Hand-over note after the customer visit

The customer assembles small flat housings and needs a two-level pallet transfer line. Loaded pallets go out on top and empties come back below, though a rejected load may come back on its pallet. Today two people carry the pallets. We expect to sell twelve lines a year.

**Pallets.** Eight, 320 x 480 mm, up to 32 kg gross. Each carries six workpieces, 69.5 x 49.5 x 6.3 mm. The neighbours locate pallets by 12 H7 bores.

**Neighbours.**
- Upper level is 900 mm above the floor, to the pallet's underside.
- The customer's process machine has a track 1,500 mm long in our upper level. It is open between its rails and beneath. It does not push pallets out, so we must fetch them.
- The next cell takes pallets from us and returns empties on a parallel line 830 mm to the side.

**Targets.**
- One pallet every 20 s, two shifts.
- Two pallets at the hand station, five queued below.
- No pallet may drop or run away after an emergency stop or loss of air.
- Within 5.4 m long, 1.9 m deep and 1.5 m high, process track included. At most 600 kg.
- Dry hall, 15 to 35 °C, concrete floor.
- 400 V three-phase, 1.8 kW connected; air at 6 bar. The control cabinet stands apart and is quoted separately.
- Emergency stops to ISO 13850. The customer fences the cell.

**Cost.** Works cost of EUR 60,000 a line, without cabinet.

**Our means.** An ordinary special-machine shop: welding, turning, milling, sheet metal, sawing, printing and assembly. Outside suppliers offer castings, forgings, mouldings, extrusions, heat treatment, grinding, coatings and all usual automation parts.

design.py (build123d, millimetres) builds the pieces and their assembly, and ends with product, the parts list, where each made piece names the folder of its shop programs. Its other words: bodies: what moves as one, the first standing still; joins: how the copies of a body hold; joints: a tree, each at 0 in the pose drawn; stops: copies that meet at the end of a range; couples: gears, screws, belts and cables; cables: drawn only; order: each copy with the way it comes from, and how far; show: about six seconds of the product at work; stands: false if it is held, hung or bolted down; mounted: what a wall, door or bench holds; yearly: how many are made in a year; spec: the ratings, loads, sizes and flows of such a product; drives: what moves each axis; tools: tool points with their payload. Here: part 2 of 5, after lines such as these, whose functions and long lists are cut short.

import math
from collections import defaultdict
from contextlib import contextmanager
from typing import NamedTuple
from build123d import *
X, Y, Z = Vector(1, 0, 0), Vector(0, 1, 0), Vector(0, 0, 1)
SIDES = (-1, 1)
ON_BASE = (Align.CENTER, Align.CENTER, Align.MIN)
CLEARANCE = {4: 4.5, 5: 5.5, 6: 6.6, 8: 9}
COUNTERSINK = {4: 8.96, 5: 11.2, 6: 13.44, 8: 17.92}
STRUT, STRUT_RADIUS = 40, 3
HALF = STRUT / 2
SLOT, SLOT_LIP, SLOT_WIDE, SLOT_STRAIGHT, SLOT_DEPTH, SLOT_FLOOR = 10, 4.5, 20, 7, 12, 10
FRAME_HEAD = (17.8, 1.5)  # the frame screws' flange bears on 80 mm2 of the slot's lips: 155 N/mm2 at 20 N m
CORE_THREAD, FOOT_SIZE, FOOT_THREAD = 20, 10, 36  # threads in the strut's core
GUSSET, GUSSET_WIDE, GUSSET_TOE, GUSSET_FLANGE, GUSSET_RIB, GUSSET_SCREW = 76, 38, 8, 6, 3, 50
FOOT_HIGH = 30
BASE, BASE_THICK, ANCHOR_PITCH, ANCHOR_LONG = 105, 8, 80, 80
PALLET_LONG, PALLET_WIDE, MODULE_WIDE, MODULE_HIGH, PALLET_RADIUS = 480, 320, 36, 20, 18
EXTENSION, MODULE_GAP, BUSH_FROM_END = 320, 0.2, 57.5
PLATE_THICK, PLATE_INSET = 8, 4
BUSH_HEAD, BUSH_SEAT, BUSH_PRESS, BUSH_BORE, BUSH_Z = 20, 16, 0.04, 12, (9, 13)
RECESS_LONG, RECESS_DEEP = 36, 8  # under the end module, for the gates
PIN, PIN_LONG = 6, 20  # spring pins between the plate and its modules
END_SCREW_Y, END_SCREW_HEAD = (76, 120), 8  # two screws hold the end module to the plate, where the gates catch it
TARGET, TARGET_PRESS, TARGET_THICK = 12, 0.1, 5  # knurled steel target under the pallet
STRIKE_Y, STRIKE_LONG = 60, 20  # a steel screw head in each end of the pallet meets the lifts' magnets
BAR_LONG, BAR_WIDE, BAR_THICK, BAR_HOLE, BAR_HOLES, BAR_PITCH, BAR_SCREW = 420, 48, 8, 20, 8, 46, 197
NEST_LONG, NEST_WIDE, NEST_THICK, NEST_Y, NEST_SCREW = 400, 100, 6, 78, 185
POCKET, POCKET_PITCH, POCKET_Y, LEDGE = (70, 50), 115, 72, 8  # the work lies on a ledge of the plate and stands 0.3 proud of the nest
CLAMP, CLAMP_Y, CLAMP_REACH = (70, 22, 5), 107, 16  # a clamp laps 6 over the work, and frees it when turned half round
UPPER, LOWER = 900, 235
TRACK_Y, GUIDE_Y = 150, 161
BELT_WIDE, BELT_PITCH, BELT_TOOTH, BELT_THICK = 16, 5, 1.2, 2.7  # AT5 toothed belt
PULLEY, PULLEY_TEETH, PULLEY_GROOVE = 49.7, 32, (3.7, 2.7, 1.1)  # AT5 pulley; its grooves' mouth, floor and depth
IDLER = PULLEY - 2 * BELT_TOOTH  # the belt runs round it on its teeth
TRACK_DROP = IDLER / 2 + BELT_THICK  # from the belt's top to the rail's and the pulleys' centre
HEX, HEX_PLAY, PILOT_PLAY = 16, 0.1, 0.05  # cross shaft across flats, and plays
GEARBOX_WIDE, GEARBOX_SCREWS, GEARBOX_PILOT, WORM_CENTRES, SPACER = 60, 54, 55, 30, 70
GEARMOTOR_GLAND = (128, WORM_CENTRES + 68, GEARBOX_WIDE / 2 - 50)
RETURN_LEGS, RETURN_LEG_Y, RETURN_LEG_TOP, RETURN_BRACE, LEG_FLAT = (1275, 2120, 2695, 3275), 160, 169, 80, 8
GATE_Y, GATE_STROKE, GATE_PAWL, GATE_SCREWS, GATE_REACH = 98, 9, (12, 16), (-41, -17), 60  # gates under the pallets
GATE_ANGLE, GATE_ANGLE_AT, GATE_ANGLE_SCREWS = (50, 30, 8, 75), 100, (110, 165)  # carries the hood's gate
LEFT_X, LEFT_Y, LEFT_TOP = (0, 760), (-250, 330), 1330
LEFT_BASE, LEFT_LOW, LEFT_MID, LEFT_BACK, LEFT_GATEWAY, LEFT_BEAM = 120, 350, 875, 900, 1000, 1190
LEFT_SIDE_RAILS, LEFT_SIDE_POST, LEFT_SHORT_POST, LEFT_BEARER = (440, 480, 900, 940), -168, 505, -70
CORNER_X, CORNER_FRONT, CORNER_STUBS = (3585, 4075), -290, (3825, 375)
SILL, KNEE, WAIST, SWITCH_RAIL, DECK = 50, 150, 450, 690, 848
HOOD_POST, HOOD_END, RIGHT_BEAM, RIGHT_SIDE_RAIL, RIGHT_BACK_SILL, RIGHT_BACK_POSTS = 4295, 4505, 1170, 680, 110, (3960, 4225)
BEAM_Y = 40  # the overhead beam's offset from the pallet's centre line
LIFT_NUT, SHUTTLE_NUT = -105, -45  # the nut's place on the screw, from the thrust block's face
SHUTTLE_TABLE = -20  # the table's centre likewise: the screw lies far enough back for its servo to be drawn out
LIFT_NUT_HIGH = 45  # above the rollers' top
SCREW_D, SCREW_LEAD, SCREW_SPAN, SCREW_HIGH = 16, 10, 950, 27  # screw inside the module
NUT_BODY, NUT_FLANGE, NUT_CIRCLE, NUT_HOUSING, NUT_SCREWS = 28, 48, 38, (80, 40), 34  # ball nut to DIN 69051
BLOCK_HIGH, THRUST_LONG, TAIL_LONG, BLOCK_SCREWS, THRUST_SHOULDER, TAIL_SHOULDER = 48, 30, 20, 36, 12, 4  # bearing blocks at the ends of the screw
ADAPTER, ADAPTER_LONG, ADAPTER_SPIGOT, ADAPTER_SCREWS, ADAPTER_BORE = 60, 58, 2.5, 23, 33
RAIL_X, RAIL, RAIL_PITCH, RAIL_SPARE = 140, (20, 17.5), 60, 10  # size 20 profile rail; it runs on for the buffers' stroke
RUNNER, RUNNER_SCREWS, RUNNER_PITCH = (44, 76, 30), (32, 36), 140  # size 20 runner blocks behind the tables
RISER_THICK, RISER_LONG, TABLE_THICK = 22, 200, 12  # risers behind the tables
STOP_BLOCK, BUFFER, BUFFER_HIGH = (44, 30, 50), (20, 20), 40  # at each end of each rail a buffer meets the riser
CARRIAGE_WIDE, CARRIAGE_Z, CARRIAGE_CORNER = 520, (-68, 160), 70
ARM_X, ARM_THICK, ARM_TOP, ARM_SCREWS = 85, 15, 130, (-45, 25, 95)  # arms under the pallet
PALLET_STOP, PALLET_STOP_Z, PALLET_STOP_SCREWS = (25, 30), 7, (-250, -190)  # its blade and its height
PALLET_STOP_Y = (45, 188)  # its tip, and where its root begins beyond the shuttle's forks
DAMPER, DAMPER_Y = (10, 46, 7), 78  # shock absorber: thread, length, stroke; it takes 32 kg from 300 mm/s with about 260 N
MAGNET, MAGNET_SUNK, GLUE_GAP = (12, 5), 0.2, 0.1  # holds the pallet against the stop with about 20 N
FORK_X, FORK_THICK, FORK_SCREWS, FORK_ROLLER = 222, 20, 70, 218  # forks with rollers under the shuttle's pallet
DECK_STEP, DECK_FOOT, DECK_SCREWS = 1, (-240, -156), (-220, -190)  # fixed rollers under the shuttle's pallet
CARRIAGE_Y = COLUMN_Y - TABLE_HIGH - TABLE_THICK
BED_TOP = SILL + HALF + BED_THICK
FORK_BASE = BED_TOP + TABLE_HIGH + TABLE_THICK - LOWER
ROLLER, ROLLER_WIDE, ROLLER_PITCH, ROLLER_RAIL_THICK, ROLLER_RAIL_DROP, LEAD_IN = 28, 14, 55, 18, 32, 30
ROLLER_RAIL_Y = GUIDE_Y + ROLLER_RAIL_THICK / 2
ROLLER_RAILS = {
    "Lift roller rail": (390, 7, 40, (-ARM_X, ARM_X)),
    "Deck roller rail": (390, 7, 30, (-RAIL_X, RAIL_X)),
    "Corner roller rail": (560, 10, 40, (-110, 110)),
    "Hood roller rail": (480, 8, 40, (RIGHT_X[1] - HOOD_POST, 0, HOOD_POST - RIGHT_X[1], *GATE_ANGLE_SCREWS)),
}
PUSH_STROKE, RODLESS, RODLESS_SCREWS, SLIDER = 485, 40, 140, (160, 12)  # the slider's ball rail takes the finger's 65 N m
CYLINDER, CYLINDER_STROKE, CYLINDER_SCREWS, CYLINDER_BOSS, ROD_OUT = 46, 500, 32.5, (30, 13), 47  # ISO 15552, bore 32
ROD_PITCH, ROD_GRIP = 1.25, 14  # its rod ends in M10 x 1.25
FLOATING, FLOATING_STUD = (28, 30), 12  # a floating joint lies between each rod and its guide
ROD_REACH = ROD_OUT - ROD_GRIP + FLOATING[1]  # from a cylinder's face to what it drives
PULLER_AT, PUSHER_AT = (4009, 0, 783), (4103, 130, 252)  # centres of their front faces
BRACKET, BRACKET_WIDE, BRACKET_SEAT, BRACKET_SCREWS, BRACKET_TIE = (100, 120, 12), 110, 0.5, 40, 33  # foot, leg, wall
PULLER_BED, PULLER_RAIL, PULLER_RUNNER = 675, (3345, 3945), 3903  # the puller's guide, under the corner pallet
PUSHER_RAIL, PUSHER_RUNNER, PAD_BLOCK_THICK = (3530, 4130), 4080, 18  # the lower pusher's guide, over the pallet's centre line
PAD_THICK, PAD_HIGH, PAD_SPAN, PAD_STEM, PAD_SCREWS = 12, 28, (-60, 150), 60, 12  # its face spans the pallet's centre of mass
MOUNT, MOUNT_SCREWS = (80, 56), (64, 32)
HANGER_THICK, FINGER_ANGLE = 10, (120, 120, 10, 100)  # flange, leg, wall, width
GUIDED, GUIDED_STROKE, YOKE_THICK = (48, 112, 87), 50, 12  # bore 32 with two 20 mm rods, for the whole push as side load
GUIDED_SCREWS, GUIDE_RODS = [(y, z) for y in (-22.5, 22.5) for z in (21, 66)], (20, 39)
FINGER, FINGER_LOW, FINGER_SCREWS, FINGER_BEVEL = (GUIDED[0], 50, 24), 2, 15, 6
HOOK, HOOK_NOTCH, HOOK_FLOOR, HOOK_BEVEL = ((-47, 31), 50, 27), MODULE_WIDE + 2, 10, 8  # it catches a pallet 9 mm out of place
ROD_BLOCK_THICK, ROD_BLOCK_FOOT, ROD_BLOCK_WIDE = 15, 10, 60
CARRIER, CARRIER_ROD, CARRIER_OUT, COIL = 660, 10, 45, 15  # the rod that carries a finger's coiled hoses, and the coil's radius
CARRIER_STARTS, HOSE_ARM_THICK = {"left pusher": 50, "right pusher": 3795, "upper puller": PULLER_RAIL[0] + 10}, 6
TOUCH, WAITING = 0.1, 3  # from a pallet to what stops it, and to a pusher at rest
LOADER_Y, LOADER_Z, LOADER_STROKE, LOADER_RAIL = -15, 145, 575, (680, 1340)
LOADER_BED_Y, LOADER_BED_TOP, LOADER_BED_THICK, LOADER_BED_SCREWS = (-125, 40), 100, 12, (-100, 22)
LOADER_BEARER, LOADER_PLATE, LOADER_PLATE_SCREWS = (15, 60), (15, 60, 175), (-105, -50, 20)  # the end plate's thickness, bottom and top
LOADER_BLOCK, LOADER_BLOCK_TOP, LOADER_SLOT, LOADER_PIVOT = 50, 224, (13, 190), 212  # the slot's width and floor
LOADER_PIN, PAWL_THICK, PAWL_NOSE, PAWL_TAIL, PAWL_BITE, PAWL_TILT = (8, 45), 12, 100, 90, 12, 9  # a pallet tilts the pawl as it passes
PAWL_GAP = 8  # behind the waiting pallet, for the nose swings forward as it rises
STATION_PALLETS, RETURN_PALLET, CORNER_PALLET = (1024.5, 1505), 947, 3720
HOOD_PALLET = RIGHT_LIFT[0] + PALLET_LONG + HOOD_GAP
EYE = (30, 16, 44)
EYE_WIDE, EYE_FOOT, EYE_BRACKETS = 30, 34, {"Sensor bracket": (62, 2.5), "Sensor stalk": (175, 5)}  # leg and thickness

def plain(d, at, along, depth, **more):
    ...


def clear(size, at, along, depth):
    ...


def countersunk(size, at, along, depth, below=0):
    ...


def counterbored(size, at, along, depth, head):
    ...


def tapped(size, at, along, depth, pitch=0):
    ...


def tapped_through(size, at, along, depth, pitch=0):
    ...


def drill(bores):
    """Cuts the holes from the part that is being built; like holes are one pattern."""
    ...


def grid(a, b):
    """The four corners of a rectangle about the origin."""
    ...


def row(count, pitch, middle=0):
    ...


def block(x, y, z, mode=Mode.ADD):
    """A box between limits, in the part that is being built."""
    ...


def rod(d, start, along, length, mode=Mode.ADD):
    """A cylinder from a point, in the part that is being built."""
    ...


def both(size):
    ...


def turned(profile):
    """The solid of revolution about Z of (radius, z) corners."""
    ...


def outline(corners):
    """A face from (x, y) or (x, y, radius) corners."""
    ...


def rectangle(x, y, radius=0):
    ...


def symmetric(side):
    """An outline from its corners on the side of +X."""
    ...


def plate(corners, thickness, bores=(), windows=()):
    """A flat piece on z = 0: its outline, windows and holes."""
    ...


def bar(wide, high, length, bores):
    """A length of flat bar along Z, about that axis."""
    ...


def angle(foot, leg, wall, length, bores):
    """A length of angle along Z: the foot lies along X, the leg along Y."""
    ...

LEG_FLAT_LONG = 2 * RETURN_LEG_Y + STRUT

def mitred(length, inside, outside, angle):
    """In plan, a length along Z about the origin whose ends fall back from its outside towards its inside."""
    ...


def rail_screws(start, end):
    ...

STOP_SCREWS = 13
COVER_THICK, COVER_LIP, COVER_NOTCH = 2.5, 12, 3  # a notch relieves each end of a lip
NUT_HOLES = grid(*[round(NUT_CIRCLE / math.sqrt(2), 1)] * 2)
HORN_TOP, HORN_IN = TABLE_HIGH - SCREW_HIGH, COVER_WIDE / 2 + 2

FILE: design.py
HOUSING_OUTLINE = rectangle(both(NUT_HOUSING[0]), (-20, HORN_TOP))
HOUSING_RELIEF = BLOCK_HIGH - SCREW_HIGH - 1  # the cover passes between the horns
LIP_GROOVE, LIP_FLOOR = 8, HOUSING_RELIEF + COVER_THICK - COVER_LIP - 1  # and its lips through two grooves
HOUSING_BORES = [
    *[tapped(5, (x, y, NUT_HOUSING[1]), -Z, 12) for x, y in NUT_HOLES],
    *[tapped(6, (s * NUT_SCREWS, HORN_TOP, NUT_HOUSING[1] / 2 + z), -Y, 15) for s in SIDES for z in (-10, 10)],
]


def make_nut_housing():
    with BuildPart() as piece:
        extrude(outline(HOUSING_OUTLINE), NUT_HOUSING[1], dir=Z)
        block(both(2 * HORN_IN), (HOUSING_RELIEF, HORN_TOP), (0, NUT_HOUSING[1]), Mode.SUBTRACT)
        for s in SIDES:
            block((s * (HORN_IN - LIP_GROOVE), s * HORN_IN), (LIP_FLOOR, HORN_TOP), (0, NUT_HOUSING[1]), Mode.SUBTRACT)
        rod(NUT_BODY + PILOT_PLAY, (0, 0, 0), Z, NUT_HOUSING[1], Mode.SUBTRACT)  # the ball nut's 28 body
        drill(HOUSING_BORES)
    return piece.part


RISER_OUTLINE = rectangle(both(RUNNER[0]), both(RISER_LONG), 3)
RISER_HOLES = [(x, y + s * RUNNER_PITCH / 2) for s in SIDES for x, y in grid(*RUNNER_SCREWS)]
RISER_BORES = [clear(5, (x, y, RISER_THICK), -Z, RISER_THICK) for x, y in RISER_HOLES]


def make_riser():
    return plate(RISER_OUTLINE, RISER_THICK, RISER_BORES)


STOP_BORES = [
    *[countersunk(6, (0, STOP_BLOCK[2] / 2, STOP_BLOCK[0] / 2 + s * STOP_SCREWS), -Y, STOP_BLOCK[2]) for s in SIDES],
    tapped(6, (STOP_BLOCK[1] / 2, BUFFER_HIGH - STOP_BLOCK[2] / 2, STOP_BLOCK[0] / 2), -X, 14),
]


def make_stop_block():
    return bar(STOP_BLOCK[1], STOP_BLOCK[2], STOP_BLOCK[0], STOP_BORES)


TABLE_SCREWS = [(s * RAIL_X + x, y) for s in SIDES for x, y in RISER_HOLES]
HOUSING_SCREWS = grid(2 * NUT_SCREWS, 20)


def table_bores(nut):
    """The nut lies that far from the table's centre."""
    return [*[clear(5, (x, y, TABLE_THICK), -Z, TABLE_THICK) for x, y in TABLE_SCREWS], *[clear(6, (x, nut + y, TABLE_THICK), -Z, TABLE_THICK) for x, y in HOUSING_SCREWS]]


CARRIAGE_LOW, CARRIAGE_HIGH = (z - LIFT_NUT_HIGH for z in CARRIAGE_Z)
CARRIAGE_SIDE = [(CARRIAGE_WIDE / 2, CARRIAGE_LOW, 5), (CARRIAGE_WIDE / 2, CARRIAGE_HIGH - CARRIAGE_CORNER, 5), (CARRIAGE_WIDE / 2 - CARRIAGE_CORNER, CARRIAGE_HIGH, 5)]
CARRIAGE_OUTLINE = symmetric(CARRIAGE_SIDE)
CARRIAGE_BORES = [
    *table_bores(0),
    *[clear(8, (s * ARM_X, z - LIFT_NUT_HIGH, TABLE_THICK), -Z, TABLE_THICK) for s in SIDES for z in ARM_SCREWS],
    *[clear(8, (x, PALLET_STOP_Z - LIFT_NUT_HIGH, TABLE_THICK), -Z, TABLE_THICK) for x in PALLET_STOP_SCREWS],
]


def make_carriage_plate():
    return plate(CARRIAGE_OUTLINE, TABLE_THICK, CARRIAGE_BORES)


SHUTTLE_SIDE = [(FORK_X + FORK_THICK / 2, -RISER_LONG / 2, 5), (FORK_X + FORK_THICK / 2, RISER_LONG / 2, 5), (ADAPTER / 2 + 10, RISER_LONG / 2, 5), (ADAPTER / 2 + 10, 35, 5)]
SHUTTLE_OUTLINE = symmetric(SHUTTLE_SIDE)
SHUTTLE_BORES = [*table_bores(SHUTTLE_NUT - SHUTTLE_TABLE), *[clear(8, (x, y, TABLE_THICK), -Z, TABLE_THICK) for x, y in grid(2 * FORK_X, 2 * FORK_SCREWS)]]


def make_shuttle_table():
    return plate(SHUTTLE_OUTLINE, TABLE_THICK, SHUTTLE_BORES)


# Arms and forks: X runs across the pallet from its centre line, Y is up from the rollers' top.
ARM_TIP = GUIDE_Y + ROLLER_RAIL_THICK
ARM_OUTLINE = [(CARRIAGE_Y, CARRIAGE_Z[0]), (CARRIAGE_Y, ARM_TOP), (CARRIAGE_Y - 25, ARM_TOP), (ARM_TIP + 8, -ROLLER_RAIL_DROP, 7), (-ARM_TIP, -ROLLER_RAIL_DROP), (-ARM_TIP, -ROLLER_RAIL_DROP - 26), (-100, CARRIAGE_Z[0])]
ARM_HOLES = [(-100, -50), (30, -50), (205, -10)]  # for holding it on the mill
ARM_BORES = [
    *[clear(8, (x, y, ARM_THICK), -Z, ARM_THICK) for x, y in ARM_HOLES],
    *[tapped(8, (CARRIAGE_Y, y, ARM_THICK / 2), -X, 16) for y in ARM_SCREWS],
    *[tapped(6, (s * ROLLER_RAIL_Y, -ROLLER_RAIL_DROP, ARM_THICK / 2), -Y, 13) for s in SIDES],
]


def make_lift_arm():
    return plate(ARM_OUTLINE, ARM_THICK, ARM_BORES)


DECK_BASE = BED_TOP - LOWER + DECK_STEP
DECK_OUTLINE = [(DECK_FOOT[0], DECK_BASE), (DECK_FOOT[1], DECK_BASE), (DECK_FOOT[1], -ROLLER_RAIL_DROP - 40, 15), (ARM_TIP, -ROLLER_RAIL_DROP - 26), (ARM_TIP, -ROLLER_RAIL_DROP), (DECK_FOOT[0] + 40, -ROLLER_RAIL_DROP), (DECK_FOOT[0], -ROLLER_RAIL_DROP - 40)]
DECK_HOLES = [(-195, -100), (-60, -50), (100, -47)]  # for holding it on the mill
DECK_BORES = [
    *[clear(8, (x, y, ARM_THICK), -Z, ARM_THICK) for x, y in DECK_HOLES],
    *[tapped(8, (x, DECK_BASE, ARM_THICK / 2), Y, 16) for x in DECK_SCREWS],
    *[tapped(6, (s * ROLLER_RAIL_Y, -ROLLER_RAIL_DROP, ARM_THICK / 2), -Y, 13) for s in SIDES],
]


def make_deck_arm():
    return plate(DECK_OUTLINE, ARM_THICK, DECK_BORES)


# The pallet lies between the forks' lips, on their drag rollers.
FORK_SIDE = [(RISER_LONG / 2, FORK_BASE), (ARM_TIP, -ROLLER_RAIL_DROP - 24), (ARM_TIP, 8), (GUIDE_Y + 3, 8), (GUIDE_Y, 3), (GUIDE_Y, -ROLLER_RAIL_DROP - 6, 6)]
FORK_OUTLINE = symmetric(FORK_SIDE)
FORK_HOLES = [(s * 110, -60) for s in SIDES]  # for holding it on the mill
FORK_BORES = [
    *[clear(8, (x, y, FORK_THICK), -Z, FORK_THICK) for x, y in FORK_HOLES],
    *[tapped(8, (s * FORK_SCREWS, FORK_BASE, FORK_THICK / 2), Y, 16) for s in SIDES],
    *[tapped_through(6, (s * ARM_TIP, -ROLLER / 2, FORK_ROLLER - FORK_X + FORK_THICK / 2), -s * X, ROLLER_RAIL_THICK) for s in SIDES],
]


def make_shuttle_fork():
    return plate(FORK_OUTLINE, FORK_THICK, FORK_BORES)


# The pallet stop is drawn in plan, about the pallet's centre; its root is wide against the blow.
STOP_FACE, STOP_MIDDLE = -PALLET_LONG / 2 - TOUCH, PALLET_STOP[1] / 2
STOP_BACK, STOP_TOE = STOP_FACE - PALLET_STOP[0], PALLET_STOP_SCREWS[1] + 12
PALLET_STOP_OUTLINE = [
    (STOP_BACK, PALLET_STOP_Y[0], 3), (STOP_FACE, PALLET_STOP_Y[0], 3), (STOP_FACE, PALLET_STOP_Y[1], 9), (STOP_TOE - 20, PALLET_STOP_Y[1], 3),
    (STOP_TOE, PALLET_STOP_Y[1] + 20, 3), (STOP_TOE, CARRIAGE_Y), (STOP_BACK, CARRIAGE_Y),
]
PALLET_STOP_BORES = [*[tapped(8, (x, CARRIAGE_Y, STOP_MIDDLE), -Y, 20) for x in PALLET_STOP_SCREWS], tapped_through(DAMPER[0], (STOP_BACK, DAMPER_Y, STOP_MIDDLE), X, PALLET_STOP[0], 1)]
MAGNET_AT, MAGNET_SEAT = (STOP_FACE, STRIKE_Y, STOP_MIDDLE + MODULE_HIGH / 2 - PALLET_STOP_Z), (MAGNET[0] + GLUE_GAP, MAGNET[1] + MAGNET_SUNK)


def make_pallet_stop():
    with BuildPart() as piece:
        extrude(outline(PALLET_STOP_OUTLINE), PALLET_STOP[1], dir=Z)
        rod(MAGNET_SEAT[0], MAGNET_AT, -X, MAGNET_SEAT[1], Mode.SUBTRACT)
        drill(PALLET_STOP_BORES)
    return piece.part


# A roller rail lies along Z; its guiding face is x = 0, its underside y = 0, and both ends are mitred as lead-ins.
def roller_rail_bores(name):
    _, rollers, high, screws = ROLLER_RAILS[name]
    return [
        *[tapped_through(6, (0, ROLLER_RAIL_DROP - ROLLER / 2, z), X, ROLLER_RAIL_THICK) for z in row(rollers, ROLLER_PITCH)],
        *[countersunk(6, (ROLLER_RAIL_THICK / 2, high, z), -Y, high) for z in screws],
    ]


def roller_rail(name):
    length, _, high, _ = ROLLER_RAILS[name]
    with BuildPart() as piece:
        extrude(mitred(length, 0, ROLLER_RAIL_THICK, LEAD_IN), high, dir=Y)
        drill(roller_rail_bores(name))
    return piece.part


def make_lift_roller_rail():
    return roller_rail("Lift roller rail")


def make_deck_roller_rail():
    return roller_rail("Deck roller rail")


def make_corner_roller_rail():
    return roller_rail("Corner roller rail")


def make_hood_roller_rail():
    return roller_rail("Hood roller rail")


# The gate angle hangs under the hood's far roller rail, and stands in for the side of a track rail.
GATE_CATCH = PALLET_LONG / 2 - MODULE_WIDE - GATE_PAWL[0] - TOUCH  # from a pallet's centre to the pawl inside its end module
GATE_ANGLE_SLOT = ROLLER_RAIL_DROP - TRACK_DROP + GATE_ANGLE[2]
GATE_ANGLE_BORES = [
    *[tapped_through(8, (0, GATE_ANGLE_SLOT, HOOD_PALLET + GATE_CATCH + x - HOOD_POST - GATE_ANGLE_AT), X, GATE_ANGLE[2]) for x in GATE_SCREWS],
    *[tapped_through(6, (ROLLER_RAIL_Y - TRACK_Y + HALF, 0, x - GATE_ANGLE_AT), Y, GATE_ANGLE[2]) for x in GATE_ANGLE_SCREWS],
]


def make_gate_angle():
    return angle(*GATE_ANGLE, GATE_ANGLE_BORES)


# ---------------------------------------------------------------- pusher pieces

HANGER_LONG, HANGER_SCREWS = BEAM_Y + STRUT, 10
HANGER_BORES = [
    *[clear(6, (s * HANGER_SCREWS, HANGER_THICK / 2, HALF), -Y, HANGER_THICK) for s in SIDES],
    clear(8, (0, HANGER_THICK / 2, HALF + BEAM_Y), -Y, HANGER_THICK),
]


def make_cylinder_hanger():
    return bar(STRUT, HANGER_THICK, HANGER_LONG, HANGER_BORES)


def slider_face(beam):
    return beam - HALF - HANGER_THICK - RODLESS - SLIDER[1]


YOKE_REACH = GUIDED_STROKE + 2 + YOKE_THICK  # from the guided cylinder's body to its yoke's face, extended
GUIDED_FACE = UPPER + FINGER_LOW + FINGER[2] + YOKE_REACH
SLIDER_SCREWS = [(x, y) for x in (14, 54) for y in both(30)]
FINGER_ANGLE_BORES = [
    *[clear(6, (FINGER_ANGLE[2] + GUIDED[0] + x, 0, FINGER_ANGLE[3] / 2 + y), Y, FINGER_ANGLE[2]) for x, y in SLIDER_SCREWS],
    *[tapped_through(6, (0, slider_face(beam) - GUIDED_FACE - z, FINGER_ANGLE[3] / 2 + y), X, FINGER_ANGLE[2]) for y, z in GUIDED_SCREWS for beam in (LEFT_BEAM, RIGHT_BEAM)],
]


def make_finger_angle():
    return angle(*FINGER_ANGLE, FINGER_ANGLE_BORES)


FINGER_OUTLINE = rectangle(both(FINGER[0]), both(FINGER[1]))
FINGER_HEAD = 9
FINGER_BORES = [counterbored(6, (0, s * FINGER_SCREWS, FINGER[2]), -Z, FINGER[2], FINGER_HEAD) for s in SIDES]


def make_push_finger():
    """Its bevel noses in behind a pallet that stands a little short."""
    with BuildPart() as piece:
        extrude(outline(FINGER_OUTLINE), FINGER[2], dir=Z)
        chamfer(piece.edges().filter_by(Axis.Y).group_by(Axis.Z)[-1].sort_by(Axis.X)[-1], FINGER_BEVEL)
        drill(FINGER_BORES)
    return piece.part


HOOK_BASE, HOOK_AT, HOOK_HEAD = UPPER - 2 - HOOK_FLOOR, CORNER_PALLET + (PALLET_LONG - MODULE_WIDE) / 2, 12
ROD_END = PULLER_AT[0] - ROD_REACH
HOOK_YOKE = ROD_END - ROD_BLOCK_THICK - GUIDED[0] / 2
HOOK_OUTLINE = rectangle(HOOK[0], both(HOOK[1]), 3)
HOOK_BORES = [counterbored(6, (HOOK_YOKE - HOOK_AT, s * FINGER_SCREWS, HOOK[2]), -Z, HOOK[2], HOOK_HEAD) for s in SIDES]


def make_pull_hook():
    """Its notch straddles the pallet's end module, and the bevels draw the pallet into it."""
    side = [(HOOK_NOTCH / 2, HOOK_FLOOR), (HOOK_NOTCH / 2, HOOK[2] - HOOK_BEVEL), (HOOK_NOTCH / 2 + HOOK_BEVEL, HOOK[2])]
    with BuildPart() as piece:
        extrude(outline(HOOK_OUTLINE), HOOK[2], dir=Z)
        with BuildSketch(Plane.XZ):
            add(outline(symmetric(side)))
        extrude(amount=HOOK[1], both=True, mode=Mode.SUBTRACT)
        drill(HOOK_BORES)
    return piece.part


# The rod block stands on a runner, which takes the hook's moment off the piston rod. X runs from its rod face and Y is up.
ROD_BLOCK_BASE, HOSE_ARM_SCREWS = PULLER_BED + HALF + RUNNER[2], 10
ROD_HIGH, HOOK_FACE = PULLER_AT[2] - ROD_BLOCK_BASE, HOOK_BASE - YOKE_REACH - ROD_BLOCK_BASE
ROD_BLOCK_TOE, ROD_BLOCK_TOP = PULLER_RUNNER - ROD_END - RUNNER[1] / 2, HOOK_FACE - 9
ROD_BLOCK_OUTLINE = rectangle((ROD_BLOCK_TOE, 0), (0, ROD_BLOCK_TOP))
ROD_BLOCK_BORES = [
    *[countersunk(5, (PULLER_RUNNER - ROD_END + u, ROD_BLOCK_FOOT, ROD_BLOCK_WIDE / 2 + v), -Y, ROD_BLOCK_FOOT) for v, u in grid(*RUNNER_SCREWS)],
    *[tapped_through(6, (0, HOOK_FACE - z, ROD_BLOCK_WIDE / 2 + y), -X, ROD_BLOCK_THICK) for y, z in GUIDED_SCREWS],
    *[tapped(4, (ROD_BLOCK_TOE, ROD_BLOCK_FOOT / 2, ROD_BLOCK_WIDE / 2 + s * HOSE_ARM_SCREWS), X, 8) for s in SIDES],
    tapped_through(10, (0, ROD_HIGH, ROD_BLOCK_WIDE / 2), -X, ROD_BLOCK_THICK, ROD_PITCH),
]


def make_rod_block():
    with BuildPart() as piece:
        extrude(outline(ROD_BLOCK_OUTLINE), ROD_BLOCK_WIDE, dir=Z)
        block((ROD_BLOCK_TOE, -ROD_BLOCK_THICK), (ROD_BLOCK_FOOT, ROD_BLOCK_TOP), (0, ROD_BLOCK_WIDE), Mode.SUBTRACT)
        drill(ROD_BLOCK_BORES)
    return piece.part


# The push pad hangs from a block on its runner, which keeps it square to the track. X runs across the track and Y is up.
PAD_BACK, PAD_TOP = PUSHER_AT[0] - ROD_REACH, WAIST - HALF - RUNNER[2]
PAD_SCREW_Z, PAD_LOW, PAD_SHOULDER = PAD_TOP - PAD_BLOCK_THICK / 2, PUSHER_AT[2] - PAD_HIGH / 2, PUSHER_AT[2] + PAD_HIGH / 2
PAD_OUTLINE = [
    (PAD_SPAN[0], PAD_LOW, 3), (PAD_SPAN[1], PAD_LOW, 3), (PAD_SPAN[1], PAD_SHOULDER, 3), (PAD_STEM / 2, PAD_SHOULDER + 40, 10),
    (PAD_STEM / 2, PAD_TOP, 3), (-PAD_STEM / 2, PAD_TOP, 3), (-PAD_STEM / 2, PAD_SHOULDER + 40, 10), (PAD_SPAN[0], PAD_SHOULDER, 3),
]
PAD_BORES = [tapped_through(10, (*PUSHER_AT[1:], PAD_THICK), -Z, PAD_THICK, ROD_PITCH), *[clear(6, (s * PAD_SCREWS, PAD_SCREW_Z, PAD_THICK), -Z, PAD_THICK) for s in SIDES]]


def make_push_pad():
    return plate(PAD_OUTLINE, PAD_THICK, PAD_BORES)


PAD_BLOCK = (50, PAD_BLOCK_THICK, PUSHER_RUNNER + RUNNER[1] / 2 - PAD_BACK)
PAD_BLOCK_BORES = [
    *[clear(5, (v, PAD_BLOCK_THICK / 2, PUSHER_RUNNER - PAD_BACK + u), -Y, PAD_BLOCK_THICK) for v, u in grid(*RUNNER_SCREWS)],
    *[tapped(6, (s * PAD_SCREWS, 0, 0), Z, 15) for s in SIDES],
]


def make_pad_block():
    return bar(*PAD_BLOCK, PAD_BLOCK_BORES)


MOUNT_LONG, MOUNT_HEAD = PUSHER_AT[0] - CORNER_X[1] + HALF, 22
MOUNT_OUTLINE, MOUNT_BORE = rectangle(both(MOUNT[0]), both(MOUNT[1]), 4), CYLINDER_BOSS[0] + PILOT_PLAY
MOUNT_BORES = [
    *[counterbored(6, (u, v, 0), Z, MOUNT_LONG, MOUNT_HEAD) for u, v in grid(CYLINDER_SCREWS, CYLINDER_SCREWS)],
    *[clear(6, (u, v, 0), Z, MOUNT_LONG) for u, v in grid(*MOUNT_SCREWS)],
]


def make_pusher_mount():
    with BuildPart() as piece:
        extrude(outline(MOUNT_OUTLINE), MOUNT_LONG, dir=Z)
        Hole(MOUNT_BORE / 2)  # the cylinder's 30 boss
        drill(MOUNT_BORES)
    return piece.part


def bent_bores(thick, foot_holes, leg_holes):
    """Holes are (from the heel, across, diameter)."""
    return [*[plain(d, (u, v, 0), Z, thick) for u, v, d in foot_holes], *[plain(d, (0, v, u), X, thick) for u, v, d in leg_holes]]


def bent_angle(foot, leg, wide, thick, radius, foot_holes, leg_holes):
    """Sheet bent once: the foot lies on z = 0 along +X, the leg rises at x = 0."""
    with BuildPart() as piece:
        with BuildSketch(Plane.XZ):
            add(outline([(0, 0, radius + thick), (foot, 0), (foot, thick), (thick, thick, radius), (thick, leg), (0, leg)]))
        extrude(amount=wide / 2, both=True)
        drill(bent_bores(thick, foot_holes, leg_holes))
    return piece.part


# The puller's bracket is an angle; the cylinder's seat inside its leg is milled square to its foot.
BRACKET_FACE, BRACKET_REACH = BRACKET[2] - BRACKET_SEAT, PULLER_AT[2] - PULLER_BED - HALF
BRACKET_FOOT, BRACKET_STEP = CORNER_X[1] - PULLER_AT[0] + BRACKET_FACE, BRACKET_REACH - CYLINDER / 2 - 5
BRACKET_BORES = [
    *[clear(8, (x, 0, BRACKET_WIDE / 2 + z), Y, BRACKET[2]) for x, z in [(BRACKET_FOOT - BRACKET_TIE, 0), *[(BRACKET_FOOT, s * BRACKET_SCREWS) for s in SIDES]]],
    *[clear(6, (BRACKET_FACE, BRACKET_REACH + u, BRACKET_WIDE / 2 + v), -X, BRACKET_FACE) for u, v in grid(CYLINDER_SCREWS, CYLINDER_SCREWS)],
]


def make_puller_bracket():
    with BuildPart() as piece:
        add(angle(*BRACKET, BRACKET_WIDE, BRACKET_BORES))
        block((BRACKET_FACE, BRACKET[2]), (BRACKET_STEP, BRACKET[1]), (0, BRACKET_WIDE), Mode.SUBTRACT)
        rod(MOUNT_BORE, (0, BRACKET_REACH, BRACKET_WIDE / 2), X, BRACKET[2], Mode.SUBTRACT)  # the cylinder's 30 boss
    return piece.part


# A finger's two hoses and its lead are coiled round a carrier rod. They are gripped in a bracket's holes at one end,
# and at the other in the holes of an arm that travels with the finger and forks the rod.
HOSE_HOLE, HOSE_DROP, CARRIER_THICK, CARRIER_WIDE, CARRIER_FOOT, CARRIER_SCREW = 4.5, 25, 2.5, 34, 28, 16
COIL_AT = round(COIL / math.sqrt(2), 1)  # the holes lie on the diagonals
COIL_HOLES = [(-COIL_AT, COIL_AT), (COIL_AT, -COIL_AT), (COIL_AT, COIL_AT), (-COIL_AT, -COIL_AT)]
CARRIER_BRACKET = (
    CARRIER_FOOT, CARRIER_OUT + CARRIER_WIDE / 2, CARRIER_WIDE, CARRIER_THICK, CARRIER_THICK,
    [(CARRIER_SCREW, 0, CLEARANCE[8])], [(CARRIER_OUT, 0, CLEARANCE[5]), *[(CARRIER_OUT + u, v, HOSE_HOLE) for u, v in COIL_HOLES]],
)
CARRIER_BORES = [tapped(5, (0, 0, 0), Z, 12), tapped(5, (0, 0, CARRIER), -Z, 12)]


def make_carrier_bracket():
    return bent_angle(*CARRIER_BRACKET)


def make_carrier_rod():
    with BuildPart() as piece:
        Cylinder(CARRIER_ROD / 2, CARRIER, align=ON_BASE)
        drill(CARRIER_BORES)
    return piece.part


SLIDER_END_HOLES = 5  # above the slider's face
HOSE_ARMS = {  # from its screws to the rod
    "Pusher hose arm": (BEAM_Y + HALF + CARRIER_OUT, LEFT_BEAM - slider_face(LEFT_BEAM) - SLIDER_END_HOLES),
    "Puller hose arm": (HALF + CARRIER_OUT, HALF + RUNNER[2] + ROD_BLOCK_FOOT / 2),
}


def hose_holes(name):
    return [(x, HOSE_ARMS[name][1] - HOSE_DROP) for x in row(3, 10, HOSE_ARMS[name][0])]


def hose_arm(name):
    """Its outline and its holes."""
    (x, y), half, fork, tail = HOSE_ARMS[name], CARRIER_WIDE / 2, CARRIER_ROD / 2 + 2, -HOSE_ARM_SCREWS - 8
    corners = [
        (tail, -8), (x + half, -8, 5), (x + half, y - fork), (x - fork, y - fork, 5), (x - fork, y + fork, 5),
        (x + half, y + fork), (x + half, y + half, 3), (x - half, y + half, 3), (x - half, 6, 3), (tail, 6),
    ]
    return corners, [plain(HOSE_HOLE, (u, v, HOSE_ARM_THICK), -Z, HOSE_ARM_THICK) for u, v in [*hose_holes(name), *[(s * HOSE_ARM_SCREWS, 0) for s in SIDES]]]


def make_pusher_hose_arm():
    corners, bores = hose_arm("Pusher hose arm")
    return plate(corners, HOSE_ARM_THICK, bores)


def make_puller_hose_arm():
    corners, bores = hose_arm("Puller hose arm")
    return plate(corners, HOSE_ARM_THICK, bores)


def eye_bracket(name):
    leg, thick = EYE_BRACKETS[name]
    return EYE_FOOT, leg, EYE_WIDE, thick, thick, [(HALF, 0, CLEARANCE[8])], [(leg - EYE[2] / 2, 0, CLEARANCE[5])]


def make_sensor_bracket():
    return bent_angle(*eye_bracket("Sensor bracket"))


def make_sensor_stalk():
    return bent_angle(*eye_bracket("Sensor stalk"))


# ---------------------------------------------------------------- loader pieces

LOADER_RUNNER = RETURN_PALLET + PALLET_LONG / 2 + PAWL_GAP + PAWL_NOSE
LOADER_FACE = LOADER_RUNNER + LOADER_BLOCK / 2 + ROD_REACH

LOADER_SEAT, LOADER_END = LOADER_BED_TOP - LOADER_BED_THICK, LOADER_FACE - LOADER_PLATE[0]
LOADER_BEARER_X, BEARER_SCREW = RETURN_LEGS[0] - HALF - LOADER_BEARER[0] / 2, (LOADER_RAIL[0] + HALF, LEFT_BEARER)
LOADER_BED_OUTLINE = rectangle((LOADER_RAIL[0], LOADER_END), LOADER_BED_Y)
LOADER_BED_BORES = [
    *[clear(8, (x, y, LOADER_BED_THICK), -Z, LOADER_BED_THICK) for x in (LEFT_X[1], LOADER_BEARER_X) for y in LOADER_BED_SCREWS],
    clear(8, (*BEARER_SCREW, LOADER_BED_THICK), -Z, LOADER_BED_THICK),
    *[tapped(6, (LOADER_END, y, LOADER_BED_THICK / 2), -X, 17) for y in LOADER_PLATE_SCREWS],
]
LOADER_RAIL_BORES = [tapped_through(5, (x, LOADER_Y, 0), Z, LOADER_BED_THICK) for x in rail_screws(*LOADER_RAIL)]


def make_loader_bed():
    """It also ties the first return legs to the tower, and carries the end of the tower's bearer."""
    return plate(LOADER_BED_OUTLINE, LOADER_BED_THICK, [*LOADER_BED_BORES, *LOADER_RAIL_BORES])


LOADER_BEARER_SCREWS = [(s * RETURN_LEG_Y, z) for s in SIDES for z in both(30)]
LOADER_BEARER_BORES = [
    *[clear(8, (LOADER_BEARER[0] / 2, z, LEG_FLAT_LONG / 2 + y), -X, LOADER_BEARER[0]) for y, z in LOADER_BEARER_SCREWS],
    *[tapped(8, (0, LOADER_BEARER[1] / 2, LEG_FLAT_LONG / 2 - y), -Y, 16) for y in LOADER_BED_SCREWS],
]


def make_loader_bearer():
    return bar(*LOADER_BEARER, LEG_FLAT_LONG, LOADER_BEARER_BORES)


LOADER_PLATE_OUTLINE = [(LOADER_BED_Y[0], LOADER_PLATE[1], 3), (LOADER_BED_Y[1], LOADER_PLATE[1], 3), (LOADER_BED_Y[1], LOADER_PLATE[2], 3), (LOADER_Y - 35, LOADER_PLATE[2], 3), (LOADER_BED_Y[0], LOADER_BED_TOP + 25, 3)]
LOADER_PLATE_BORES = [
    plain(CYLINDER_BOSS[0] + 0.5, (LOADER_Y, LOADER_Z, LOADER_PLATE[0]), -Z, LOADER_PLATE[0]),
    *[clear(6, (LOADER_Y + u, LOADER_Z + v, LOADER_PLATE[0]), -Z, LOADER_PLATE[0]) for u, v in grid(CYLINDER_SCREWS, CYLINDER_SCREWS)],
    *[clear(6, (y, LOADER_SEAT + LOADER_BED_THICK / 2, LOADER_PLATE[0]), -Z, LOADER_PLATE[0]) for y in LOADER_PLATE_SCREWS],
]


def make_loader_end_plate():
    return plate(LOADER_PLATE_OUTLINE, LOADER_PLATE[0], LOADER_PLATE_BORES)


LOADER_BASE = LOADER_BED_TOP + RUNNER[2]
LOADER_BLOCK_HIGH, LOADER_BLOCK_GRIP = LOADER_BLOCK_TOP - LOADER_BASE, 54
LOADER_BLOCK_SCREWS = [counterbored(5, (u, v, LOADER_BLOCK_HIGH), -Z, LOADER_BLOCK_HIGH, LOADER_BLOCK_HIGH - LOADER_BLOCK_GRIP) for v, u in grid(*RUNNER_SCREWS)]
LOADER_BLOCK_BORES = [
    tapped(10, (LOADER_BLOCK / 2, 0, LOADER_Z - LOADER_BASE), -X, FLOATING_STUD + 3, ROD_PITCH),
    plain(LOADER_PIN[0], (0, -LOADER_BLOCK / 2, LOADER_PIVOT - LOADER_BASE), Y, LOADER_BLOCK, reamed=True),
]


def make_loader_block():
    with BuildPart() as piece:
        Box(LOADER_BLOCK, LOADER_BLOCK, LOADER_BLOCK_HIGH, align=ON_BASE)
        block(both(LOADER_BLOCK), both(LOADER_SLOT[0]), (LOADER_SLOT[1] - LOADER_BASE, LOADER_BLOCK_HIGH), Mode.SUBTRACT)
        drill([*LOADER_BLOCK_SCREWS, *LOADER_BLOCK_BORES])
    return piece.part


# The pawl is drawn about its pin. Its tail outweighs its nose and lies on the slot's floor, where the push holds it too;
# its heel meets that floor once it is tilted. The nose reaches over the cross shaft.
PAWL_BELT, PAWL_FLOOR = LOWER - LOADER_PIVOT, LOADER_SLOT[1] - LOADER_PIVOT
PAWL_HEEL = tuple(Vector(-20, PAWL_FLOOR).rotate(Axis.Z, -PAWL_TILT))[:2]
LOADER_PAWL_OUTLINE = [
    (-PAWL_NOSE, PAWL_BELT + PAWL_BITE, 2), (-PAWL_NOSE, PAWL_BELT - 2, 2), (-28, PAWL_BELT - 11, 5), PAWL_HEEL, (10, PAWL_FLOOR),
    (PAWL_TAIL, PAWL_FLOOR, 3), (PAWL_TAIL, 7, 3), (-25, PAWL_BELT - 1, 10), (8 - PAWL_NOSE, PAWL_BELT + PAWL_BITE, 5),
]
LOADER_PAWL_BORES = [plain(LOADER_PIN[0] + 0.2, (0, 0, PAWL_THICK), -Z, PAWL_THICK)]


def make_loader_pawl():
    return plate(LOADER_PAWL_OUTLINE, PAWL_THICK, LOADER_PAWL_BORES)


# ---------------------------------------------------------------- pallet pieces
# The modules are drawn in the pallet's own frame, with the belt at z = 0; the second of each pair is turned half round.

END_X, SIDE_Y = (PALLET_LONG - MODULE_WIDE) / 2, (PALLET_WIDE - MODULE_WIDE) / 2
END_BUSH, SIDE_BUSH = (END_X, BUSH_FROM_END - PALLET_WIDE / 2), (PALLET_LONG / 2 - BUSH_FROM_END, SIDE_Y)
MODULE_JOINT = PALLET_LONG / 2 - MODULE_WIDE - EXTENSION
END_PINS, CORNER_PINS, EXTENSION_PINS = [(END_X, SIDE_Y - 4)], [(-END_X + 10, SIDE_Y), (MODULE_JOINT - 18, SIDE_Y)], [(MODULE_JOINT + 25, SIDE_Y)]
TARGET_AT = (END_X, GATE_Y)
END_OUTLINE = [(END_X - MODULE_WIDE / 2, MODULE_WIDE - PALLET_WIDE / 2 + MODULE_GAP), (PALLET_LONG / 2, MODULE_WIDE - PALLET_WIDE / 2 + MODULE_GAP), (PALLET_LONG / 2, PALLET_WIDE / 2, PALLET_RADIUS), (END_X - MODULE_WIDE / 2, PALLET_WIDE / 2)]
CORNER_OUTLINE = [(-PALLET_LONG / 2, SIDE_Y - MODULE_WIDE / 2), (MODULE_JOINT - MODULE_GAP, SIDE_Y - MODULE_WIDE / 2), (MODULE_JOINT - MODULE_GAP, PALLET_WIDE / 2), (-PALLET_LONG / 2, PALLET_WIDE / 2, PALLET_RADIUS)]
EXTENSION_OUTLINE = rectangle((MODULE_JOINT, END_X - MODULE_WIDE / 2 - MODULE_GAP), (SIDE_Y - MODULE_WIDE / 2, PALLET_WIDE / 2))
RECESS_END = MODULE_WIDE - PALLET_WIDE / 2 + RECESS_LONG


def bush_bore(at):
    return plain(BUSH_SEAT + 1.25, (*at, 0), Z, MODULE_HIGH, step=(BUSH_HEAD + 0.25, BUSH_Z[1]))


def pin_bores(places):
    return [plain(PIN, (x, y, 0), Z, MODULE_HIGH) for x, y in places]


END_SCREWS = [(END_X, y) for y in END_SCREW_Y]
END_BORES = [bush_bore(END_BUSH), *pin_bores(END_PINS), *[counterbored(6, (x, y, 0), Z, MODULE_HIGH, END_SCREW_HEAD) for x, y in END_SCREWS]]
STRIKE_AT = (PALLET_LONG / 2, -STRIKE_Y, MODULE_HIGH / 2)
STRIKE_BORES = [tapped(6, STRIKE_AT, -X, STRIKE_LONG + 3)._replace(sink=COUNTERSINK[6])]
CORNER_BORES = pin_bores(CORNER_PINS)
EXTENSION_MODULE_BORES = [bush_bore(SIDE_BUSH), *pin_bores(EXTENSION_PINS)]


def make_end_module():
    with BuildPart() as piece:
        extrude(outline(END_OUTLINE), MODULE_HIGH, dir=Z)
        block((0, PALLET_LONG / 2), (-PALLET_WIDE / 2, RECESS_END), (0, RECESS_DEEP), Mode.SUBTRACT)  # a stop gate passes here
        rod(TARGET, (*TARGET_AT, 0), Z, TARGET_THICK + 1, Mode.SUBTRACT)
        drill([*END_BORES, *STRIKE_BORES])
    return piece.part


def make_corner_module():
    return plate(CORNER_OUTLINE, MODULE_HIGH, CORNER_BORES)


def make_extension_module():
    return plate(EXTENSION_OUTLINE, MODULE_HIGH, EXTENSION_MODULE_BORES)


def paired(places):
    return [(s * x, s * y) for s in (1, -1) for x, y in places]


BUSHES, PINS = paired([END_BUSH, SIDE_BUSH]), paired([*END_PINS, *CORNER_PINS, *EXTENSION_PINS])
POCKETS = row(3, POCKET_PITCH)
CLAMPS, NEST_SCREWS = [(x, CLAMP_Y) for x in POCKETS], [(s * NEST_SCREW, NEST_Y) for s in SIDES]
PALLET_OUTLINE = rectangle(both(PALLET_LONG - 2 * PLATE_INSET), both(PALLET_WIDE - 2 * PLATE_INSET), PALLET_RADIUS - PLATE_INSET)


def windows(y, ledge=0):
    return [rectangle([x + u for u in both(POCKET[0] - 2 * ledge)], [y + v for v in both(POCKET[1] - 2 * ledge)], 6) for x in POCKETS]


PALLET_WINDOWS = [*windows(POCKET_Y, LEDGE), *windows(-POCKET_Y, LEDGE)]
PALLET_BORES = [
    *[plain(BUSH_SEAT, (x, y, PLATE_THICK), -Z, PLATE_THICK, reamed=True) for x, y in BUSHES],
    *[plain(PIN, (x, y, PLATE_THICK), -Z, PLATE_THICK) for x, y in PINS],
    *[tapped_through(5, (x, y, PLATE_THICK), -Z, PLATE_THICK) for x, y in paired([*CLAMPS, *NEST_SCREWS, (BAR_SCREW, 0)])],
    *[tapped_through(6, (x, y, PLATE_THICK), -Z, PLATE_THICK) for x, y in paired(END_SCREWS)],
]


def make_pallet_plate():
    return plate(PALLET_OUTLINE, PLATE_THICK, PALLET_BORES, PALLET_WINDOWS)


BUSH_TOP, BUSH_ROOT = MODULE_HIGH + PLATE_THICK, 0.5


def make_bushing():
    seat, bore = (BUSH_SEAT + BUSH_PRESS) / 2, BUSH_BORE / 2
    return turned([(bore, BUSH_Z[0] + 0.8), (bore + 0.8, BUSH_Z[0]), (BUSH_HEAD / 2, BUSH_Z[0]), (BUSH_HEAD / 2, BUSH_Z[1]), (seat, BUSH_Z[1], BUSH_ROOT), (seat, BUSH_TOP - 0.6), (seat - 0.6, BUSH_TOP), (bore, BUSH_TOP)])


def make_sensor_target():
    radius = (TARGET + TARGET_PRESS) / 2
    return turned([(0, 0), (radius, 0), (radius, TARGET_THICK - 0.5), (radius - 0.5, TARGET_THICK), (0, TARGET_THICK)])


BAR_OUTLINE = rectangle(both(BAR_LONG), both(BAR_WIDE), 5)
BAR_BORES = [*[plain(BAR_HOLE, (x, 0, BAR_THICK), -Z, BAR_THICK) for x in row(BAR_HOLES, BAR_PITCH)], *[clear(5, (s * BAR_SCREW, 0, BAR_THICK), -Z, BAR_THICK) for s in SIDES]]


def make_fixture_bar():
    return plate(BAR_OUTLINE, BAR_THICK, BAR_BORES)


NEST_OUTLINE = rectangle(both(NEST_LONG), both(NEST_WIDE), 6)
NEST_WINDOWS = windows(POCKET_Y - NEST_Y)
NEST_BORES = [clear(5, (x, y - NEST_Y, NEST_THICK), -Z, NEST_THICK) for x, y in [*CLAMPS, *NEST_SCREWS]]


def make_fixture_nest():
    return plate(NEST_OUTLINE, NEST_THICK, NEST_BORES, NEST_WINDOWS)


CLAMP_OUTLINE = rectangle(both(CLAMP[0]), (-CLAMP_REACH, CLAMP[1] - CLAMP_REACH), 6)
CLAMP_BORES = [clear(5, (0, 0, CLAMP[2]), -Z, CLAMP[2])]


def make_fixture_clamp():
    return plate(CLAMP_OUTLINE, CLAMP[2], CLAMP_BORES)


# ---------------------------------------------------------------- bought pieces

# Heads by standard and size: diameter, height, key
HEADS = {
    "ISO4762": {4: (7, 4, 3), 5: (8.5, 5, 4), 6: (10, 6, 5), 8: (13, 8, 6)},
    "ISO7380": {5: (9.5, 2.75, 3), 8: (14, 4.4, 5)},
    "ISO10642": {4: (8.96, 2.48, 2.5), 5: (11.2, 3.1, 3), 6: (13.44, 3.72, 4), 8: (17.92, 4.96, 5)},
    "ISO4026": {5: (5, 0, 2.5)},
}
SCREW_KINDS = {"Cap screw": "ISO4762", "Button screw": "ISO7380", "Countersunk screw": "ISO10642", "Set screw": "ISO4026"}


def make_screw(standard, size, length):
    head, high, key = HEADS[standard][size]
    r, top = size / 2, high if standard in ("ISO4762", "ISO7380") else 0
    shank = [(0, -length), (r - 0.5, -length), (r, 0.5 - length)]
    crown = {
        "ISO4762": [(r, 0), (head / 2, 0), (head / 2, high)],
        "ISO7380": [(r, 0), (head / 2, 0), (head / 2, 0.15 * high), (0.4 * head, 0.6 * high), (0.65 * key, high)],
        "ISO10642": [(r, -high), (head / 2, 0)],
        "ISO4026": [(r, 0)],
    }[standard]
    with BuildPart() as piece:
        add(turned([*shank, *crown, (0, top)]))
        with BuildSketch(Plane.XY.offset(top)):
            RegularPolygon(key / 2, 6, major_radius=False)
        extrude(amount=-0.55 * key, mode=Mode.SUBTRACT)
    return piece.part


def make_flanged_screw(length):
    """To ISO 7380-2; serrations under its flange lock it and cut through the anodising. They are left off."""
    with BuildPart() as piece:
        add(make_screw("ISO7380", 8, length))
        add(ring(8, *FRAME_HEAD))
    return piece.part


THUMB_HEAD, THUMB_LONG = (20, 4), 16


def make_thumb_screw():
    """Its knurl is left off."""
    r, high = THUMB_HEAD[0] / 2, THUMB_HEAD[1]
    return turned([(0, -THUMB_LONG), (2, -THUMB_LONG), (2.5, 0.5 - THUMB_LONG), (2.5, 0), (r, 0), (r, high - 0.5), (r - 0.5, high), (0, high)])


def make_dowel(d, length):
    return turned([(0, 0), (0.4 * d, 0), (d / 2, 0.1 * d), (d / 2, length - 0.1 * d), (0.4 * d, length), (0, length)])


def make_nut():
    with BuildPart() as piece:
        with BuildSketch():
            RegularPolygon(6.5, 6, major_radius=False)
        extrude(amount=6.8)
        Hole(4)
    return piece.part


HAMMER_NUT_NECK, HAMMER_NUT_BOTTOM = {8: 0.5, 6: SLOT_LIP, 5: SLOT_LIP}, 10


def make_hammer_nut(size):
    """Locked across a slot that runs along X; the strut's face is z = 0."""
    neck, wing = SLOT / 2 - 0.2, SLOT_WIDE / 2 - 0.5
    top = [(size / 2, -HAMMER_NUT_NECK[size]), (neck, -HAMMER_NUT_NECK[size]), (neck, -SLOT_LIP)] if size == 8 else [(size / 2, -SLOT_LIP)]
    with BuildPart() as piece:
        add(turned([*top, (wing, -SLOT_LIP), (wing, -SLOT_STRAIGHT), (wing - HAMMER_NUT_BOTTOM + SLOT_STRAIGHT, -HAMMER_NUT_BOTTOM), (size / 2, -HAMMER_NUT_BOTTOM)]))
        Box(2 * neck + 0.1, STRUT, STRUT, mode=Mode.INTERSECT)
    return piece.part


GUSSET_MOUTH = [(GUSSET - 3, GUSSET_TOE + 3), (GUSSET_TOE + 3, GUSSET - 3)]


def make_gusset():
    pocket = [(GUSSET_FLANGE, GUSSET_FLANGE), (GUSSET - GUSSET_TOE, GUSSET_FLANGE), *GUSSET_MOUTH, (GUSSET_FLANGE, GUSSET - GUSSET_TOE)]
    with BuildPart() as piece:
        extrude(outline([(0, 0), (GUSSET, 0), (GUSSET, GUSSET_TOE), (GUSSET_TOE, GUSSET), (0, GUSSET)]), GUSSET_WIDE / 2, both=True)
        extrude(outline(pocket), GUSSET_WIDE / 2 - GUSSET_RIB, both=True, mode=Mode.SUBTRACT)
        drill([clear(8, (GUSSET_SCREW, 0, 0), Y, GUSSET_FLANGE), clear(8, (0, GUSSET_SCREW, 0), X, GUSSET_FLANGE)])
    return piece.part


def make_gusset_cap():
    with BuildPart() as piece:
        extrude(outline([(GUSSET, GUSSET_TOE), (GUSSET + 1, GUSSET_TOE + 1), (GUSSET_TOE + 1, GUSSET + 1), (GUSSET_TOE, GUSSET)]), GUSSET_WIDE / 2, both=True)
        extrude(outline([*GUSSET_MOUTH, *[(x - 3, y - 3) for x, y in GUSSET_MOUTH[::-1]]]), GUSSET_WIDE / 2 - GUSSET_RIB, both=True)
    return piece.part


FOOT_STEM = FOOT_HIGH + FOOT_THREAD - 4


def make_levelling_foot():
    with BuildPart() as piece:
        add(turned([(0, 0), (19.5, 0), (19.5, 5), (9, 13), (FOOT_SIZE / 2, 13), (FOOT_SIZE / 2, FOOT_STEM), (0, FOOT_STEM)]))
        with BuildSketch(Plane.XY.offset(FOOT_HIGH)):  # lock nut
            RegularPolygon(8, 6, major_radius=False)
        extrude(amount=-5)
    return piece.part


def make_floor_anchor():
    """Its nut bears on z = 0; the wedge lies in the concrete."""
    with BuildPart() as piece:
        add(turned([(0, -ANCHOR_LONG), (4.4, -ANCHOR_LONG), (4.4, 14 - ANCHOR_LONG), (4, 14 - ANCHOR_LONG), (4, 0), (8, 0), (8, 1.5), (4, 1.5), (4, 10), (0, 10)]))
        with BuildSketch(Plane.XY.offset(1.5)):
            RegularPolygon(6.5, 6, major_radius=False)
        extrude(amount=6.5)
    return piece.part


def ring(inside, outside, wide):
    return turned([(inside / 2, 0), (outside / 2, 0), (outside / 2, wide), (inside / 2, wide)])


RACES = {"6805": 28.8, "6001": 17.1, "7001": 17.1}


def race(radius, wide, play=0):
    low, high = wide / 2 - 1 + play, wide / 2 + 1 - play
    return [(radius + play, 0), (radius + play, low), (radius + play - 0.7, low), (radius + play - 0.7, high), (radius + play, high), (radius + play, wide)]


def make_inner_ring(name, sizes):
    return turned([(sizes[0] / 2, 0), *race(RACES[name] / 2, sizes[2]), (sizes[0] / 2, sizes[2])])


def make_outer_ring(name, sizes):
    return turned([(sizes[1] / 2, sizes[2]), *race(RACES[name] / 2, sizes[2], 0.1)[::-1], (sizes[1] / 2, 0)])


def make_belt(pulleys, driven_end):
    """Its teeth are drawn as one band, and left out where they lie in the drive pulley's grooves."""
    span = pulleys[1] - pulleys[0]
    with BuildPart() as piece:
        with BuildSketch():
            SlotCenterToCenter(span, 2 * TRACK_DROP)
            SlotCenterToCenter(span, IDLER, mode=Mode.SUBTRACT)
            with Locations((both(span)[driven_end], 0)):
                Circle(PULLEY / 2, mode=Mode.SUBTRACT)
        extrude(amount=BELT_WIDE / 2, both=True)
    return piece.part


SLEEVE, WORM_WHEEL = 25, (44, 14)


def make_gearmotor():
    """The output's axis is Z and the mounting face z = 0; the motor lies along X."""
    axis = Plane((0, WORM_CENTRES, GEARBOX_WIDE / 2), x_dir=Y, z_dir=X)
    with BuildPart() as piece:
        extrude(outline(rectangle((-38, 38), (-38, 52), 10)), GEARBOX_WIDE, dir=Z)
        rod(GEARBOX_PILOT, (0, 0, -3), Z, 3)
        rod(42, (0, 0, GEARBOX_WIDE), Z, 3)
        with Locations(axis.location):
            add(turned([(0, 30), (20, 30), (20, 52), (42, 55), (42, 66), (50, 68), (52, 84), (46, 84), (46, 172), (56, 172), (56, 220), (48, 234), (0, 234)]))
        with BuildSketch(axis.offset(84)):  # cooling fins
            with PolarLocations(49, 24):
                Rectangle(9, 3)
        extrude(amount=88)
        block((92, 164), (WORM_CENTRES + 40, WORM_CENTRES + 85), (GEARBOX_WIDE / 2 - 35, GEARBOX_WIDE / 2 + 35))  # terminal box
        rod(18, GEARMOTOR_GLAND, Z, 15)
        rod(SLEEVE + 0.2, (0, 0, -3), Z, GEARBOX_WIDE + 6, Mode.SUBTRACT)
        rod(WORM_WHEEL[0] + 0.2, (0, 0, (GEARBOX_WIDE - WORM_WHEEL[1]) / 2 - 0.05), Z, WORM_WHEEL[1] + 0.1, Mode.SUBTRACT)
        drill([clear(6, (x, y, GEARBOX_WIDE), -Z, GEARBOX_WIDE) for x, y in grid(GEARBOX_SCREWS, GEARBOX_SCREWS)])
    return piece.part


def make_gearmotor_sleeve():
    """The hollow output shaft, with its worm wheel."""
    with BuildPart() as piece:
        rod(SLEEVE, (0, 0, -3), Z, GEARBOX_WIDE + 6)
        rod(WORM_WHEEL[0], (0, 0, (GEARBOX_WIDE - WORM_WHEEL[1]) / 2), Z, WORM_WHEEL[1])
        with BuildSketch(Plane.XY.offset(-3)):
            RegularPolygon((HEX + HEX_PLAY) / 2, 6, major_radius=False)
        extrude(amount=GEARBOX_WIDE + 6, mode=Mode.SUBTRACT)
    return piece.part


# A stop gate's mounting face is y = 0, on the rail's slot at z = 0; its pawl begins at x = 0.
PAWL_Y, PAWL_TOP = GATE_Y - TRACK_Y + HALF, TRACK_DROP + GATE_STROKE - 2
PAWL_SPAN = (PAWL_Y - GATE_PAWL[1] / 2, PAWL_Y + GATE_PAWL[1] / 2)
GATE_PORT, TRACK_SENSOR_PLUG = (-28, -40, -34), (-8, -40, -32)


def make_stop_gate():
    with BuildPart() as piece:
        block((-52, 22), (-GATE_REACH, -20), (-24, 21))
        block((-52, -6), (-20, 0), (-18, 18))
        block((-0.2, GATE_PAWL[0] + 0.2), (PAWL_SPAN[0] - 0.2, PAWL_SPAN[1] + 0.2), (0, 21), Mode.SUBTRACT)
        rod(26, (GATE_PAWL[0] / 2, PAWL_Y - 4, -4 - GATE_STROKE), Z, GATE_STROKE + 6, Mode.SUBTRACT)
        drill([clear(8, (x, -GATE_REACH, 0), Y, GATE_REACH) for x in GATE_SCREWS])
        rod(8, GATE_PORT, Z, 10)  # air fitting
    return piece.part


def make_gate_pawl():
    with BuildPart() as piece:
        block((0, GATE_PAWL[0]), PAWL_SPAN, (0, PAWL_TOP))
        rod(25.8, (GATE_PAWL[0] / 2, PAWL_Y - 4, -4), Z, 6)
    return piece.part


def make_track_sensor():
    """Mounted like a gate; it looks up at the pallets' targets."""
    with BuildPart() as piece:
        block((-14, 30), (-GATE_REACH, -20), (-20, 21))
        block((6, 30), (-20, 0), (-18, 18))
        rod(18, (TRACK_SENSOR_PLUG[0], PAWL_Y, 21), Z, 4)
        rod(10, TRACK_SENSOR_PLUG, Z, 12)  # M8 plug
        drill([clear(8, (-GATE_SCREWS[1], -GATE_REACH, 0), Y, GATE_REACH)])
    return piece.part


RAIL_HEAD = 8.5
